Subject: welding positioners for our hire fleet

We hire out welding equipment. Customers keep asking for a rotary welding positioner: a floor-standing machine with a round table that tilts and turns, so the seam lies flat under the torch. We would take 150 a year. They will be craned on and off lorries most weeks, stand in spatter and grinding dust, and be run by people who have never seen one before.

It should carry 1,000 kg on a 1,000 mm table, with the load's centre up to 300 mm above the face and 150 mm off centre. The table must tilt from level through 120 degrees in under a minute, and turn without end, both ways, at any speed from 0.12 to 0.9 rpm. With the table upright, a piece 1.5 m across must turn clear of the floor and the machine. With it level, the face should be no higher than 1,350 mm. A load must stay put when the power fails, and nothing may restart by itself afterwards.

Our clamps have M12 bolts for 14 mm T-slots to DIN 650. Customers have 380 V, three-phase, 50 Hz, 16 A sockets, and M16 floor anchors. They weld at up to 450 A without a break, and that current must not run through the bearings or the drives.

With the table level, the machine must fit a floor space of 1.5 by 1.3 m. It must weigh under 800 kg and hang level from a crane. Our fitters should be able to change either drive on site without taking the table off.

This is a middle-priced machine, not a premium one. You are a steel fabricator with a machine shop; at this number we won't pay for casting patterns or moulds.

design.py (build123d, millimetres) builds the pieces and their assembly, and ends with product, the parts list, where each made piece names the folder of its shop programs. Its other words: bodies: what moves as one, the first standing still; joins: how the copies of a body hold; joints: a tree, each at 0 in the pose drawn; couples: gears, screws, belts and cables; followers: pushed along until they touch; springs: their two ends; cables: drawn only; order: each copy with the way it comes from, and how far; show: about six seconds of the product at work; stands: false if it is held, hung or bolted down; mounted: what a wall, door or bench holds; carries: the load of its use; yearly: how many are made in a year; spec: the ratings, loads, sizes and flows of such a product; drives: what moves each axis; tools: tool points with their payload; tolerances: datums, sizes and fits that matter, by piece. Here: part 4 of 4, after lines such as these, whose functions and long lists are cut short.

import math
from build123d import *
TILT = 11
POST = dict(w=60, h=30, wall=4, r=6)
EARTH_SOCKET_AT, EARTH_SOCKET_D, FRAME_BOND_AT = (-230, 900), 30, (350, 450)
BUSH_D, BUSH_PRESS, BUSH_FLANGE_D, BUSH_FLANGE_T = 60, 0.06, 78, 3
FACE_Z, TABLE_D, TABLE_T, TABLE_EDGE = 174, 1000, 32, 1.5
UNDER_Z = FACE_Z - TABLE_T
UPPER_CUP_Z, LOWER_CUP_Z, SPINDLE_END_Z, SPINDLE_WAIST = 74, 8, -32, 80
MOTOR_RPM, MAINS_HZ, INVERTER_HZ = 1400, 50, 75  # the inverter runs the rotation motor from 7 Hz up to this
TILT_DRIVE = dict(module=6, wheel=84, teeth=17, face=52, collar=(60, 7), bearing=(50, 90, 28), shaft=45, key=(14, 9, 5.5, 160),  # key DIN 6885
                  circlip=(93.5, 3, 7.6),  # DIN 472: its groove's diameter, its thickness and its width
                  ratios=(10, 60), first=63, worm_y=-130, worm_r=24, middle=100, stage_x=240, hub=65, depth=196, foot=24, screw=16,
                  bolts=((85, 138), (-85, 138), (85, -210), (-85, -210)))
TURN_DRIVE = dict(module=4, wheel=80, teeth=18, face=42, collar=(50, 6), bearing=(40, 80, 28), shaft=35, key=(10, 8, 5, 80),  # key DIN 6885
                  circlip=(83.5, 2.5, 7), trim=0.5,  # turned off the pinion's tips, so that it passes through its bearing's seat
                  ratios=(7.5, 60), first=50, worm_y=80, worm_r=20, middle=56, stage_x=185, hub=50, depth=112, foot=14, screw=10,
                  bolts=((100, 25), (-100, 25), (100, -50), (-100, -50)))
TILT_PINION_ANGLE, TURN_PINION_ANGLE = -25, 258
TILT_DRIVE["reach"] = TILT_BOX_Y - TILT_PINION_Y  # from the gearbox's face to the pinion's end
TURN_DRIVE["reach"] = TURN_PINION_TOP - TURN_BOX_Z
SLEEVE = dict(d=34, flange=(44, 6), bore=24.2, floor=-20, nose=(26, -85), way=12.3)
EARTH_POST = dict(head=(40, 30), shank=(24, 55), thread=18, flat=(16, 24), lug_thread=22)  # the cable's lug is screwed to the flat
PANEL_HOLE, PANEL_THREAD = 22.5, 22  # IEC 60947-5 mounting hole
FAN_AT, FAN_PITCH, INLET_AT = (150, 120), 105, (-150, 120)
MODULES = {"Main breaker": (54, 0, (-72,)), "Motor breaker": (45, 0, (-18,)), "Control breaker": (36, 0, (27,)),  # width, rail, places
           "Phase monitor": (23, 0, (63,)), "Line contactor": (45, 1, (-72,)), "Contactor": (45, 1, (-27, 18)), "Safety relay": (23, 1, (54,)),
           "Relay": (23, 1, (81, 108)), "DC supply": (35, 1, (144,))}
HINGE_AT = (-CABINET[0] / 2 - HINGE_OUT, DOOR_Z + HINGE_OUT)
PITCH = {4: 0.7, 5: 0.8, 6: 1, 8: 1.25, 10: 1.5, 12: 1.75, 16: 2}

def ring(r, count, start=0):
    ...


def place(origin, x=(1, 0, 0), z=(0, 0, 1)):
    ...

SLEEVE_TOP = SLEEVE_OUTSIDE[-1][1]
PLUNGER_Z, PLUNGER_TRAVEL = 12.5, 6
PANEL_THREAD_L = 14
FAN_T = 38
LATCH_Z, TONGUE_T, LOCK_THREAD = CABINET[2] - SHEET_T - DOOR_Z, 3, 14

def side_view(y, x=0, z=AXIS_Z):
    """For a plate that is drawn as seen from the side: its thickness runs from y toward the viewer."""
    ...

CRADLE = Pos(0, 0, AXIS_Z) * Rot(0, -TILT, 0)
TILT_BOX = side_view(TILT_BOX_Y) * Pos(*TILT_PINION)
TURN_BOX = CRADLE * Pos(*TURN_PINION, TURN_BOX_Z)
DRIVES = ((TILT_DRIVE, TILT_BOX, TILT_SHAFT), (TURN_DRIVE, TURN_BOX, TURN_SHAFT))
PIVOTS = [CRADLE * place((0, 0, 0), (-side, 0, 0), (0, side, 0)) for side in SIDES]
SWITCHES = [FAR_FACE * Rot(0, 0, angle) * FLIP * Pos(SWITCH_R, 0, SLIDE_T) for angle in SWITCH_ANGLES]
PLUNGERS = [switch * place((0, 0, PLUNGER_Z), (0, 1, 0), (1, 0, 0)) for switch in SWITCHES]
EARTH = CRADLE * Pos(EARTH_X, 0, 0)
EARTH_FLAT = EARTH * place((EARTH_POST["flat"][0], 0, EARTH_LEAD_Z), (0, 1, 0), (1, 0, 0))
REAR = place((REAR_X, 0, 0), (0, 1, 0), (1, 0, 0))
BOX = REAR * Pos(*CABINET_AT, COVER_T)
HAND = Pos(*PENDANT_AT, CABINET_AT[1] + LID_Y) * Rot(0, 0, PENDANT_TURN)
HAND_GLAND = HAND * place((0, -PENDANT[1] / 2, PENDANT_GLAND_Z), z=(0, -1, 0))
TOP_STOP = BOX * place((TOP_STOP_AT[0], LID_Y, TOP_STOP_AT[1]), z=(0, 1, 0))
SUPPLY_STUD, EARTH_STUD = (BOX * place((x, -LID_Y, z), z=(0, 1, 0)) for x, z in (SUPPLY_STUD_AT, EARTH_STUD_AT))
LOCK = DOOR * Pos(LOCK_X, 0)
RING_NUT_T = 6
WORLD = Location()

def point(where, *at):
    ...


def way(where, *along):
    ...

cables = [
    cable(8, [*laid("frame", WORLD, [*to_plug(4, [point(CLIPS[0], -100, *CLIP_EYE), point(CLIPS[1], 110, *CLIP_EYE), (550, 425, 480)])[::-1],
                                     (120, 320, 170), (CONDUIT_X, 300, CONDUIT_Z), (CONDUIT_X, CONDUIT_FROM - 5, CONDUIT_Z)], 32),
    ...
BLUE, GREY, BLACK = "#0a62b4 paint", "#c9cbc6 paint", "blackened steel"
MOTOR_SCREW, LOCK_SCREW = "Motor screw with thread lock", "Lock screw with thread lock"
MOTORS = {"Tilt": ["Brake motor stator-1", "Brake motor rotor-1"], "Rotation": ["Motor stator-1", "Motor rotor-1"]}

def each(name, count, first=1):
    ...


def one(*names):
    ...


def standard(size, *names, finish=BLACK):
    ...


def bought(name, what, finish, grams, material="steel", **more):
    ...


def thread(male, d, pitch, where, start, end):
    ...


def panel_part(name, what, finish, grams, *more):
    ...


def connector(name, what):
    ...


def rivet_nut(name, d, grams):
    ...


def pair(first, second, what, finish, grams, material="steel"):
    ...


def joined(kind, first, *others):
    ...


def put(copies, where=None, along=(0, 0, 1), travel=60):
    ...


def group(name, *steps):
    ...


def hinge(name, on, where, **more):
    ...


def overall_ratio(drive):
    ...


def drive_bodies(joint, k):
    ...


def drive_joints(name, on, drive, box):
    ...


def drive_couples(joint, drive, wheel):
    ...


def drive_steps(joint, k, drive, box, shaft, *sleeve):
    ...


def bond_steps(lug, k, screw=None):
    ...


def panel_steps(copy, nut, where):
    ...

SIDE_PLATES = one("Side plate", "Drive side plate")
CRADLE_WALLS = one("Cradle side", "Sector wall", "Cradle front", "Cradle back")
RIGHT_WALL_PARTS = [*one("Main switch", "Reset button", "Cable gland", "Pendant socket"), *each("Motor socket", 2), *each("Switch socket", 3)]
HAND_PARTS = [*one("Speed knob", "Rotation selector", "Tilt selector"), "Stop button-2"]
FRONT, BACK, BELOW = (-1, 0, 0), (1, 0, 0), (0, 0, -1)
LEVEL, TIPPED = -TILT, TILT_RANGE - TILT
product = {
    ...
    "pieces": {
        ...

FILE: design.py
        **bought("Grease nipple", "grease nipple DIN 71412 A M6", "brass", 3, threads=[thread(True, 6, 1, WORLD, 0, -5)]),
        **bought("Pivot shim", "shim ring DIN 988 50 x 62 x 2", "steel", 16),
        **bought("Stop pin", "hardened dowel pin ISO 8734 20 x 60", "steel", 147),
        **bought("Cross pin", "pull-out dowel pin ISO 8735 8 x 32", "steel", 12),
        **rivet_nut("Cover rivet nut", 6, 3), **rivet_nut("Panel rivet nut", 8, 5),
        **standard("ISO2338 12x40", "Sector dowel", finish="steel"), **standard("ISO2338 5x28", "Cam dowel", finish="steel"),
        **standard("ORING 100x2", "Cap O-ring", finish="black rubber"),
        # All screws of the drives, pivots and table take thread lock; the end screws are tightened to 20 N m only. The table screws are of class 10.9.
        **standard("ISO4762 M16x50", "Sector screw", "Bull gear screw"),
        **standard("ISO4762 M16x40", "Tilt gearbox screw"), **standard("ISO4762 M10x70", "Trunnion screw"),
        **standard("ISO4762 M10x120", "Drive trunnion screw"), **standard("ISO4762 M10x40", "Table screw"),
        **standard("ISO4762 M10x25", "Earth lug screw", finish="zinc steel"), **standard("ISO7089 M10", "Earth lug washer", finish="zinc steel"),
        **standard("ISO4762 M10x35", "Earth arm screw"), **standard("ISO4762 M10x25", "Rotation gearbox screw", "End screw with thread lock"),
        **standard("ISO4762 M10x20", MOTOR_SCREW), **standard("ISO4762 M6x35", "Cap screw"), **standard("ISO4762 M6x30", "Dial screw"),
        **standard("ISO7380 M6x12", "Pivot cap screw", finish=BLUE), **standard("ISO7380 M6x12", "Setting screw", LOCK_SCREW, finish="zinc steel"),
        **standard("ISO7380 M8x16", "Panel screw", "Cabinet screw", finish="zinc steel"),
        **standard("ISO7380 M6x16", "Cover screw", "Sleeve screw", finish="zinc steel"),
        **standard("ISO7380 M6x10", "Clip screw", "Plate screw", "Bonding screw", finish="zinc steel"),
        **standard("ISO7045 M4x6", "Rail screw with thread lock", "Pendant screw", finish="zinc steel"),
        **standard("ISO7045 M4x8", "Pointer screw", "Switchgear screw", "Hinge screw", "Display screw", finish="zinc steel"),
        **standard("ISO7045 M4x10", "Fan screw", "Main switch screw", finish="zinc steel"),
        **standard("ISO7045 M4x30", "Switch screw", finish="zinc steel"), **standard("ISO4035 M12", "Earth post nut", finish=BLUE),
        **standard("ISO4032 M8", "Cabinet nut", finish="zinc steel"), **standard("ISO4032 M6", "Bonding nut", finish="zinc steel"),
        **standard("CLINCH M4", "Clinch nut", finish="zinc steel"), **standard("STANDOFF M6x12", "Standoff", finish="zinc steel"),
        **standard("STUD M6x15", "Bonding stud", finish="zinc steel"),

        **pair("Limit switch", "Switch plunger", "ball plunger limit switch 24 V 3 A, normally closed", "dark grey paint", (90, 12), "zinc"),
        **bought("Inverter", "vector frequency inverter 380 V 0.75 kW 2.7 A with safe torque off", "#2b2d30 plastic", 900, "PC-ABS V0"),
        **bought("Transformer", "control transformer 380/220 V 100 VA with a 0.5 A fuse", "dark grey paint", 1900),
        **bought("DC supply", "rail power supply 220 V to 24 V DC 50 W", "aluminium", 260, "aluminium"),
        **bought("Main breaker", "circuit breaker 3 poles 380 V 10 A", "white plastic", 330, "PA6"),
        **bought("Motor breaker", "motor protection circuit breaker 380 V 2.5 A", "white plastic", 280, "PA6"),
        **bought("Control breaker", "circuit breaker 2 poles 380 V 2 A", "white plastic", 220, "PA6"),
        **bought("Phase monitor", "phase sequence and phase failure relay 380 V", "beige plastic", 110, "PA6"),
        **bought("Line contactor", "contactor 3 poles 380 V 12 A with a mirror contact, coil 24 V", "white plastic", 360, "PA6"),
        **bought("Contactor", "contactor 3 poles 380 V 9 A with two mirror contacts, coil 24 V", "white plastic", 350, "PA6"),
        **bought("Safety relay", "safety relay 24 V 6 A, two channels, three outputs, monitored reset", "yellow plastic", 190, "PA6"),
        **bought("Relay", "relay 24 V 5 A with two changeover contacts, on its rail socket", "dark grey plastic", 75, "PA6"),
        **bought("Terminal strip", "triple-deck terminal strip 3 x 21 poles 600 V 15 A, with earth and diode terminals", "black plastic", 450, "PA6"),
        **bought("Pendant terminals", "self-adhesive terminal block 16 poles 24 V 3 A", "grey plastic", 39, "PA6"),
        **bought("Upper rail", "top hat rail EN 60715 35 x 7.5 x 174", "zinc steel", 62),
        **bought("Lower rail", "top hat rail EN 60715 35 x 7.5 x 261", "zinc steel", 94),
        **bought("Short duct", "self-adhesive slotted wiring duct 25 x 45 x 266", "grey plastic", 50, "PVC"),
        **bought("Long duct", "self-adhesive slotted wiring duct 25 x 45 x 356", "grey plastic", 66, "PVC"),
        **bought("Riser duct", "self-adhesive slotted wiring duct 25 x 45 x 313", "grey plastic", 58, "PVC"),
        **bought("Fan", "fan 120 x 120 x 38, 24 V 5 W", "black plastic", 260, "PBT-GF30",
                 threads=[thread(False, 4, PITCH[4], Pos(*at), FAN_T, 0) for at in ring(FAN_PITCH / math.sqrt(2), 4, 45)]),
        **bought("Filter mat", "self-adhesive vent filter mat 104 x 104 x 8", "grey foam", 3, "foam"),
        **panel_part("Main switch", "main switch 3 poles 380 V 20 A", "red plastic", 130),
        **panel_part("Reset button", "illuminated push button 24 V 3 A, normally open, lamp 0.5 W", "green plastic", 35),
        **panel_part("Stop button", "mushroom emergency stop button 24 V 3 A, two normally closed contacts", "red plastic", 50),
        **panel_part("Rotation selector", "selector switch 24 V 3 A, three latching positions", "black plastic", 40),
        **panel_part("Tilt selector", "selector switch 24 V 3 A, three positions, returns to the middle", "black plastic", 40),
        **panel_part("Speed knob", "potentiometer 10 k with knob", "dark grey plastic", 35),
        **connector("Motor", "4 poles 500 V 10 A, coded"), **connector("Pendant", "16 poles 24 V 3 A"), **connector("Switch", "2 poles 24 V 3 A, coded"),
        **bought("Earth socket", "insulated welding cable panel socket 95-120, 500 A continuous", "black plastic", 180, "PA6",
                 threads=[thread(True, EARTH_SOCKET_D, 1.5, WORLD, 0, -PANEL_THREAD_L)]),
        **bought("Earth socket nut", "panel nut M30x1.5", "black plastic", 6, "PA6", threads=[thread(False, EARTH_SOCKET_D, 1.5, WORLD, 0, RING_NUT_T)]),
        **panel_part("Cable gland", "cable gland M22 for 14 mm", "black plastic", 18),
        **bought("Ring nut", "panel nut M22x1", "black plastic", 3, "PA6", threads=[thread(False, PANEL_THREAD, 1, WORLD, 0, RING_NUT_T)]),
        **bought("Socket cap", "screw cap with a bridge, for the foot switch socket", "zinc steel", 20, "zinc",
                 threads=[thread(False, PANEL_THREAD, 1, WORLD, 0, 12)]),
        **bought("Mains plug", "mains plug IEC 60309, 3 phases and earth, 400 V 16 A", "red plastic", 170, "PA6"),
        **bought("Speed display", "LED panel meter 24 V 1 W", "#c01830 plastic", 40, "ABS"),
        **bought("Ring terminal", "crimped ring terminal M6", "tin", 2, "copper"),
        **bought("Lock washer", "serrated lock washer DIN 6798 A 6.4", "zinc steel", 0.4),
        **bought("Cable clip", "P cable clip 8 mm", "zinc steel", 6),
        **bought("Conduit grommet", "plug-in cable grommet for square tube 25 x 25", "black rubber", 6, "rubber EPDM"),
        **bought("Front grommet", "grommet 22 mm for a 28 mm hole in 10 mm", "black rubber", 4, "rubber EPDM"),
        **bought("Earth cable clip", "P cable clip 20 mm", "zinc steel", 13),

        **bought("Earth lug", "crimped tubular cable lug 120 mm2 M10, narrow palm", "tin", 65, "copper"),
        **bought("Door seal", "self-adhesive soft foam door seal 12 x 20", "black rubber", 45, "foam"),  # drawn squeezed to 14.5
        **pair("Fixed hinge leaf", "Door hinge leaf", "corner hinge 50 mm", "black paint", (75, 60), "zinc"),
        **bought("Lock barrel", "quarter-turn cabinet lock with key", "chrome", 35, "zinc", threads=[thread(True, PANEL_THREAD, 1, WORLD, 0, -PANEL_THREAD_L)]),
        **bought("Lock spindle", "quarter-turn cabinet lock with key", "chrome", 35, "zinc",
                 threads=[thread(False, 6, PITCH[6], Pos(0, 0, LATCH_Z - TONGUE_T + 0.2), 0, LOCK_THREAD)]),
        **bought("Lock tongue", "cam tongue 37 mm", "zinc steel", 17),
    },
    "bodies": {
        "frame": [],
        "cradle": [*CRADLE_WALLS, *each("Cradle rib", 2),
                   *one("Cradle deck", "Cradle floor", "Spindle tube", "Rotation pinion boss", "Near trunnion boss", "Far trunnion boss", "Gear guard"),
                   *one("Upper bearing cup", "Lower bearing cup", "Shaft seal", "Cap O-ring", "Spindle cap"), *each("Cap screw", 4), "Grease nipple-3",
                   *one("Rotation gearbox case", "Rotation bearing outer"), *each("Rotation gearbox screw", 4),
                   *one("Motor stator", "Rotation circlip", "Data plate"), *each(MOTOR_SCREW, 4, 5), "Cable clip-3",
                   "Tilt sector-1", *each("Sector screw", 6), *each("Sector dowel", 2), *each("Stop pin", 2),
                   *one("Trunnion", "Drive trunnion", "Cross pin"), *each("Trunnion screw", 2), *each("Drive trunnion screw", 2), *each("Pivot shim", 2),
                   *one("Pivot cap", "Limit cam", "Cam dowel", "Angle dial"), *each("Pivot cap screw", 2), *each("Dial screw", 2),
                   *one("Earth ledge", "Earth arm", "Earth gusset", "Earth holder", "Earth sleeve", "Earth spring", "Front grommet"),
                   *each("Earth arm screw", 2), *each("Earth cable clip", 3), *each("Clip screw", 3, 3)],
        "earth post": [*one("Earth post", "Earth rod", "Earth lug", "Earth lug washer", "Earth lug screw"), *each("Earth post nut", 2)],
        "table": [*one("Table", "Bull gear", "Spindle", "Upper bearing cone", "Lower bearing cone", "Tab washer", "Locknut"), *each("Table screw", 6),
                  *each("Bull gear screw", 10)],
        **drive_bodies("Tilt", 1), **drive_bodies("Rotation", 2),
        "level switch": ["Switch plunger-1"], "tipped switch": ["Switch plunger-2"],
        "door": [*one("Cabinet door", "Door seal", "Lock barrel"), *each("Door hinge leaf", 2), *each("Hinge screw", 4, 5), *each("Clinch nut", 4, 5),
                 "Ring nut-11", "Bonding stud-2", "Ring terminal-2", "Lock washer-2", "Bonding nut-2"],
        "lock": one("Lock spindle", "Lock tongue", LOCK_SCREW),
    },
    "joins": [  # the welds are MIG fillets; those of cabinet and pendant are TIG
        *[join for k, plate in zip((1, 2), SIDE_PLATES) for join in (
            *joined("weld", f"Leg-{k}", f"Foot plate-{k}", f"Foot plate-{k + 2}", f"Nose cap-{k}", *each("Cross member", 2), f"Front post-{k}",
                    f"Rear post-{k}"),
            *joined("weld", f"Brace-{k}", f"Front post-{k}", f"Pivot block-{k}"),
            *joined("weld", f"Top rail-{k}", f"Rear post-{k}", f"Pivot block-{k}", "Top tie-1"),
            *joined("weld", plate, *[f"{name}-{k}" for name in ("Leg", "Front post", "Brace", "Rear post", "Top rail", "Pivot block", "Lifting lug")]),
            [f"Pivot bush-{k}", f"Pivot block-{k}", "press"],
            *joined("crimp", f"Top rail-{k}", *each("Cover rivet nut", 4)[k - 1::2]),  # rivet nuts are upset behind the wall
            *joined("crimp", f"Rear post-{k}", *each("Panel rivet nut", 8)[k - 1::2]))],
        ["Conduit-1", "Cross member-1", "weld"], *joined("press", "Conduit-1", *each("Conduit grommet", 2)),
        *joined("weld", "Drive side plate-1", *each("Gearbox pad", 2), *one("Tilt pinion boss", "Stop block")),
        *joined("weld", "Tilt pinion boss-1", *one("Stop block", "Pinion hood")),
        ["Name plate-1", "Side plate-1", "glue"], ["Data plate-1", "Cradle front-1", "glue"],
        *joined("weld", "Cradle deck-1", *CRADLE_WALLS, *each("Cradle rib", 2), *one("Spindle tube", "Rotation pinion boss", "Gear guard")),
        *joined("weld", "Cradle floor-1", *CRADLE_WALLS, *one("Spindle tube", "Rotation pinion boss")),
        *joined("weld", "Spindle tube-1", *each("Cradle rib", 2)),
        *joined("weld", "Cradle side-1", *CRADLE_WALLS[2:], "Near trunnion boss-1"), *joined("weld", "Sector wall-1", *CRADLE_WALLS[2:], "Far trunnion boss-1"),
        ["Earth ledge-1", "Cradle front-1", "weld"], *joined("weld", "Earth arm-1", *one("Earth gusset", "Earth holder")),
        *joined("press", "Tilt sector-1", *each("Sector dowel", 2), *each("Stop pin", 2)),
        ["Trunnion-1", "Near trunnion boss-1", "press"], *joined("press", "Drive trunnion-1", *one("Far trunnion boss", "Cross pin", "Cam dowel")),
        ["Cross pin-1", "Far trunnion boss-1", "press"],
        *joined("press", "Spindle tube-1", *one("Upper bearing cup", "Lower bearing cup", "Shaft seal")),
        *joined("press", "Spindle-1", *one("Upper bearing cone", "Lower bearing cone")),
        *[join for joint, seat in (("Tilt", "bearing sleeve"), ("Rotation", "pinion boss")) for join in ([f"{joint} circlip-1", f"{joint} {seat}-1", "snap"],
                                                              *joined("press", f"{joint} pinion-1", f"{joint} bearing inner-1", f"{joint} key-1"))],
        *joined("weld", "Cabinet shell-1", *one("Cabinet top", "Cabinet bottom")),
        *joined("press", "Cabinet shell-1", *each("Standoff", 4), *each("Clinch nut", 4)),  # these nuts, standoffs and studs clinch themselves in
        *joined("press", "Cabinet shell-1", *each("Clinch nut", 4, 25)),
        *joined("press", "Cabinet bottom-1", "Bonding stud-1", *each("Bonding stud", 2, 3)),
        *joined("press", "Pendant face-1", *each("Clinch nut", 2, 13)), *joined("press", "Mounting plate-1", *each("Clinch nut", 10, 15)),
        *joined("press", "Cabinet door-1", *each("Clinch nut", 4, 5), "Bonding stud-2"), ["Door seal-1", "Cabinet door-1", "glue"],
        ["Filter mat-1", "Cabinet shell-1", "glue"], ["Pendant terminals-1", "Pendant box-1", "glue"],
        *joined("glue", "Mounting plate-1", *each("Short duct", 2), *one("Long duct", "Riser duct")),
        *joined("snap", "Upper rail-1", *one("Main breaker", "Motor breaker", "Control breaker", "Phase monitor")),
        *joined("snap", "Lower rail-1", *one("Line contactor", "Safety relay", "DC supply"), *each("Contactor", 2), *each("Relay", 2)),
        ["Pendant guard-1", "Pendant box-1", "weld"], *joined("press", "Pendant box-1", *each("Clinch nut", 4, 9), "Bonding stud-5"),
        ["Pendant box-1", "Cabinet top-1", "rests"],
    ],
    "joints": [
        {**hinge("tilt", "frame", side_view(0), range=[LEVEL, TIPPED]), "moves": "cradle"},
        {**hinge("rotation", "cradle", CRADLE * Pos(0, 0, UPPER_CUP_Z)), "moves": "table"},
        *drive_joints("tilt", "frame", TILT_DRIVE, TILT_BOX), *drive_joints("rotation", "cradle", TURN_DRIVE, TURN_BOX),
        *[{**hinge(name, "frame", where, range=[0, PLUNGER_TRAVEL]), "type": "slide"} for name, where in zip(("level switch", "tipped switch"), PLUNGERS)],
        # The table ends the earth post's travel; as it wears, or with the table off, it rises 4 more to its nuts
        {**hinge("earth post", "cradle", EARTH, range=[SLEEVE_TOP + EARTH_POST["head"][1] - UNDER_Z, 0]), "type": "slide"},
        hinge("door", "frame", BOX * place((HINGE_AT[0], 0, HINGE_AT[1]), z=(0, -1, 0)), range=[0, 120], after={"lock": 90}, holds_by="hand"),
        hinge("lock", "door", LOCK, holds_by=one("Lock spindle", "Lock barrel")),
    ],
    "couples": [*drive_couples("Tilt", TILT_DRIVE, "Tilt sector"), *drive_couples("Rotation", TURN_DRIVE, "Bull gear")],
    "followers": [*[{"joint": name, "between": [f"Switch plunger-{k}", "Limit cam-1"], "toward": -1} for k,
                    name in ((1, "level switch"), (2, "tipped switch"))],
                  {"joint": "earth post", "between": one("Earth post", "Table"), "toward": 1}],
    "springs": [{"copy": "Earth spring-1", "from": ["cradle", point(EARTH, 0, 0, SLEEVE["floor"])],
                 "to": ["earth post", point(EARTH, 0, 0, EARTH_POST["shank"][1])]}],
    # Tilt, rated: the motor's 5.1 N m through worms that pass on 40% of it, which is 1,220 of the gearbox's 1,600, so the motor breaker guards the gearbox.
    # Tilt, peak: switched straight on the mains, the motor starts and stalls with 2.2 times that.
    # Rotation, rated: what the gearbox bears, times the spur ratio. Peak: the inverter's torque limit.
    "drives": [{"joint": "tilt", "by": MOTORS["Tilt"], "rated": 5500, "peak": 12000, "speed": 6 * MOTOR_RPM / overall_ratio(TILT_DRIVE), "brake": True},
               {"joint": "rotation", "by": MOTORS["Rotation"], "rated": 1800, "peak": 2700,
                "speed": 6 * MOTOR_RPM * INVERTER_HZ / MAINS_HZ / overall_ratio(TURN_DRIVE)}],
    "tools": [{"on": "Table-1", "at": point(CRADLE, 0, 0, FACE_Z), "payload_kg": 1000}],  # its centre may lie 150 aside and 300 higher
    "cables": cables,
    "order": [
        put(each("Foot plate", 4)), put(each("Leg", 2), WORLD), put(each("Nose cap", 2), WORLD, (-1, 0, 1)), put(each("Cross member", 2), WORLD, travel=120),
        put("Conduit-1", WORLD), put([*each("Front post", 2), *each("Rear post", 2)], WORLD), put(each("Top rail", 2), WORLD),
        put(each("Brace", 2), WORLD, FRONT, 90),
        put(each("Pivot block", 2), WORLD, (-1, 0, 1)), put("Top tie-1", WORLD), put("Side plate-1", WORLD, (0, -1, 0)),
        put("Drive side plate-1", WORLD, (0, 1, 0)),
        put("Lifting lug-1", WORLD, (0, -1, 0)), put("Lifting lug-2", WORLD, (0, 1, 0)), put("Tilt pinion boss-1", WORLD, (0, 1, 0), 90),
        put(each("Gearbox pad", 2), WORLD, (0, 1, 0)), put(one("Stop block", "Pinion hood"), WORLD, (0, -1, 0), 90),
        put(each("Cover rivet nut", 4), WORLD), put(each("Panel rivet nut", 8), WORLD, BACK),
        put("Pivot bush-1", WORLD, (0, 1, 0)), put("Pivot bush-2", WORLD, (0, -1, 0)), put(each("Grease nipple", 2), WORLD),
        put("Name plate-1", WORLD, (0, -1, 0)),
        {"put": ["Conduit grommet-1"], "path": [(0, -20, 0), (-60, 0, 0)]}, {"put": ["Conduit grommet-2"], "path": [(0, 20, 0), (-60, 0, 0)]},
        *drive_steps("Tilt", 1, *DRIVES[0], "Tilt bearing sleeve-1", each("Sleeve screw", 4)),
        group("cradle",
              put("Cradle deck-1"), put("Spindle tube-1", CRADLE, travel=150), put("Rotation pinion boss-1", CRADLE, travel=100),
              put(each("Cradle rib", 2), CRADLE, BELOW, 110),
              put("Cradle floor-1", CRADLE, BELOW), put("Cradle front-1", CRADLE, FRONT), put("Cradle back-1", CRADLE, BACK),
              put("Cradle side-1", PIVOTS[0]), put("Sector wall-1", PIVOTS[1]), put("Near trunnion boss-1", PIVOTS[0]), put("Far trunnion boss-1", PIVOTS[1]),
              put("Earth ledge-1", CRADLE, FRONT), put("Gear guard-1", CRADLE), put(one("Front grommet", "Data plate"), CRADLE, FRONT),
              put(each("Earth cable clip", 3), CRADLE, BELOW, 130), put(each("Clip screw", 3, 3), CRADLE, BELOW, 130),
              put(one("Upper bearing cup", "Upper bearing cone"), CRADLE), put("Shaft seal-1", CRADLE), put("Spindle-1", CRADLE, travel=170),
              put(one("Lower bearing cup", "Lower bearing cone"), CRADLE, BELOW, 130), put("Tab washer-1", CRADLE, BELOW, 110),
              put("Locknut-1", CRADLE, BELOW, 110),
              put("Cap O-ring-1", CRADLE, BELOW, 110), put("Spindle cap-1", CRADLE, BELOW, 110),
              put("Cable clip-3", CRADLE, BELOW, 110), put([*each("Cap screw", 4), "Grease nipple-3"], CRADLE, BELOW, 110),
              *drive_steps("Rotation", 2, *DRIVES[1]),
              put("Tilt sector-1", PIVOTS[1], travel=80),
              put([*each("Sector screw", 6), *each("Sector dowel", 2), *each("Stop pin", 2)], PIVOTS[1], travel=90)),
        put("@cradle", WORLD, (-math.cos(math.radians(TILT_PINION_ANGLE)), 0, -math.sin(math.radians(TILT_PINION_ANGLE))), 500),
        put(each("Pivot shim", 2), WORLD, FRONT, 90),
        put("Trunnion-1", PIVOTS[0], travel=80), put(each("Trunnion screw", 2), PIVOTS[0], travel=90),
        put("Drive trunnion-1", PIVOTS[1], travel=120), put("Cross pin-1", CRADLE), put(each("Drive trunnion screw", 2), PIVOTS[1], travel=140),
        put("Pivot cap-1", PIVOTS[0]), put(each("Pivot cap screw", 2), PIVOTS[0]),
        group("earth arm", put("Earth arm-1"), put("Earth holder-1", CRADLE, FRONT), put("Earth gusset-1", CRADLE, travel=160)),
        put("@earth arm", CRADLE, FRONT), put(each("Earth arm screw", 2), CRADLE, travel=160), put("Earth sleeve-1", CRADLE, travel=210),
        put("Earth spring-1", CRADLE, travel=150),
        group("earth post", put("Earth post-1"), put("Earth rod-1", CRADLE, BELOW)),
        put("@earth post", CRADLE, travel=240), put("Earth post nut-1", CRADLE, BELOW), put("Earth post nut-2", CRADLE, BELOW),
        *[put(copy, EARTH_FLAT, travel=40) for copy in one("Earth lug", "Earth lug washer", "Earth lug screw")],
        *[put(copies, PIVOTS[1]) for copies in (*one("Cam dowel", "Limit cam", "Angle dial"), each("Dial screw", 2), "Pointer-1", each("Pointer screw", 2),
                                                "Switch plate-1", each("Setting screw", 2))],
        *[{"put": [f"Limit switch-{k}", f"Switch plunger-{k}"], "path": [way(switch, 17, 0, 0), way(switch, 0, 0, 80)]} for k, switch in zip((1, 2), SWITCHES)],
        put(each("Switch screw", 4), PIVOTS[1]), put(each("Cable clip", 2), PIVOTS[1]), put(each("Clip screw", 2), PIVOTS[1]),
        put("Rear panel-1", REAR), put(each("Panel screw", 8), REAR), put("Earth socket-1", REAR), put("Earth socket nut-1", REAR, BELOW),
        group("cabinet", put("Cabinet shell-1"), put("Cabinet top-1", WORLD), put("Cabinet bottom-1", WORLD, BELOW),
              put(each("Standoff", 4), BOX, BELOW), put(each("Clinch nut", 4), BOX, BACK), put(["Bonding stud-1", "Bonding stud-4"], WORLD, BELOW),
              put("Bonding stud-3", WORLD, travel=25), put(each("Clinch nut", 4, 25), BOX, FRONT)),
        put("@cabinet", REAR), put(each("Cabinet screw", 4), REAR, travel=280), {"put": each("Cabinet nut", 4), "path": [(-90, 0, 0), (0, 0, 580)]},
        put("Top cover-1", WORLD), put(each("Cover screw", 4), WORLD),
        group("table", put("Table-1"), put("Bull gear-1", CRADLE, BELOW), put(each("Bull gear screw", 10), CRADLE, BELOW, 80)),
        put("@table", CRADLE, travel=120), put(each("Table screw", 6), CRADLE),
        group("switchgear", put("Mounting plate-1"), put(each("Clinch nut", 10, 15), BOX, BELOW),
              put(one("Upper rail", "Lower rail"), BOX), put(each("Rail screw with thread lock", 4), BOX),
              put([f"{name}-{k + 1}" for name, (_, _, places) in MODULES.items() for k in range(len(places))], BOX),
              put(one("Inverter", "Transformer", "Terminal strip"), BOX, travel=130), put(each("Switchgear screw", 6), BOX, travel=160),
              put([*each("Short duct", 2), *one("Long duct", "Riser duct")], BOX, travel=160)),
        put("@switchgear", BOX, travel=280), put(each("Plate screw", 4), BOX, travel=280),
        {"put": one("Fan", "Filter mat"), "path": [way(BOX, 25, 0, 0), way(BOX, 0, 0, 220)]}, put(each("Fan screw", 4), BOX, FRONT),
        put("Ring terminal-1", EARTH_STUD, travel=25), *bond_steps(6, 1), *bond_steps(3, 3), *bond_steps(4, 4), *bond_steps(5, 6, "Bonding screw-1"),
        put(RIGHT_WALL_PARTS, BOX, BACK, 70), put(each("Ring nut", 9), BOX, FRONT, 65), put(each("Main switch screw", 4), BOX, BACK, 40),
        *panel_steps("Stop button-1", 10, TOP_STOP),
        put([*each("Motor plug", 2), *each("Switch plug", 2), *one("Pendant plug", "Socket cap")], BOX, BACK, 20),
        group("door", put("Cabinet door-1"), put(each("Clinch nut", 4, 5), BOX, BELOW), put("Bonding stud-2", BOX), *bond_steps(2, 2),
              put("Door seal-1", BOX, BELOW), put(one("Lock barrel", "Lock spindle"), BOX), put("Ring nut-11", BOX, BELOW),
              put("Lock tongue-1", BOX, BELOW), put(one(LOCK_SCREW), BOX, BELOW)),
        {"put": ["@door"], "path": [way(BOX, -14, 0, 0), way(BOX, 0, 0, 80)]},
        *[put([f"Fixed hinge leaf-{k}", f"Door hinge leaf-{k}"], BOX, (-1, 0, 1)) for k in (1, 2)],
        put(each("Hinge screw", 4), BOX, FRONT), put(each("Hinge screw", 4, 5), BOX),
        group("pendant", put("Pendant box-1"), put("Pendant guard-1", HAND), put(each("Clinch nut", 4, 9), HAND, BELOW, 70),
              put("Bonding stud-5", HAND, BELOW), *bond_steps(7, 5), *panel_steps("Cable gland-2", 12, HAND_GLAND),
              put("Pendant terminals-1", HAND, travel=70),
              group("pendant face", put("Pendant face-1"), put(each("Clinch nut", 2, 13), HAND, BELOW), put([*HAND_PARTS, "Speed display-1"], HAND),
                    put(each("Ring nut", 4, 13), HAND, BELOW), put(each("Display screw", 2), HAND)),
              put("@pendant face", HAND), put(each("Pendant screw", 4), HAND)),
        put("@pendant", WORLD), put("Mains plug-1", WORLD, BACK, 120),
    ],
    "show": [{"move": {"tilt": LEVEL}, "seconds": 0.7}, {"move": {"tilt": 45 - TILT, "rotation": 90}, "seconds": 1.3},
             {"move": {"rotation": 450}, "seconds": 2.2, "steady": True}, {"move": {"tilt": TIPPED, "rotation": 540}, "seconds": 1.5},
             {"move": {"tilt": 0, "rotation": 720}, "seconds": 1.8}],
    "tolerances": {"Pivot bush": {"general": "ISO 2768-mK", "features": [{"at": [(BUSH_D + BUSH_PRESS) / 2, 0, POST["h"] / 4], "size": "h6"}]},
                   "together": [["Tilt sector", "Sector wall"], ["Far trunnion boss", "Drive trunnion"]]},
    "mounted": each("Foot plate", 4),
    "stands": False,
    "carries": [{"on": ["Table-1"], "newtons": 9810}],
    "spec": {"grams": 700000, "volts": 380, "watts": 2000,
             "loads": [{"joint": "tilt", "newton_metres": 5200}, {"joint": "rotation", "newton_metres": 1470}]},
}
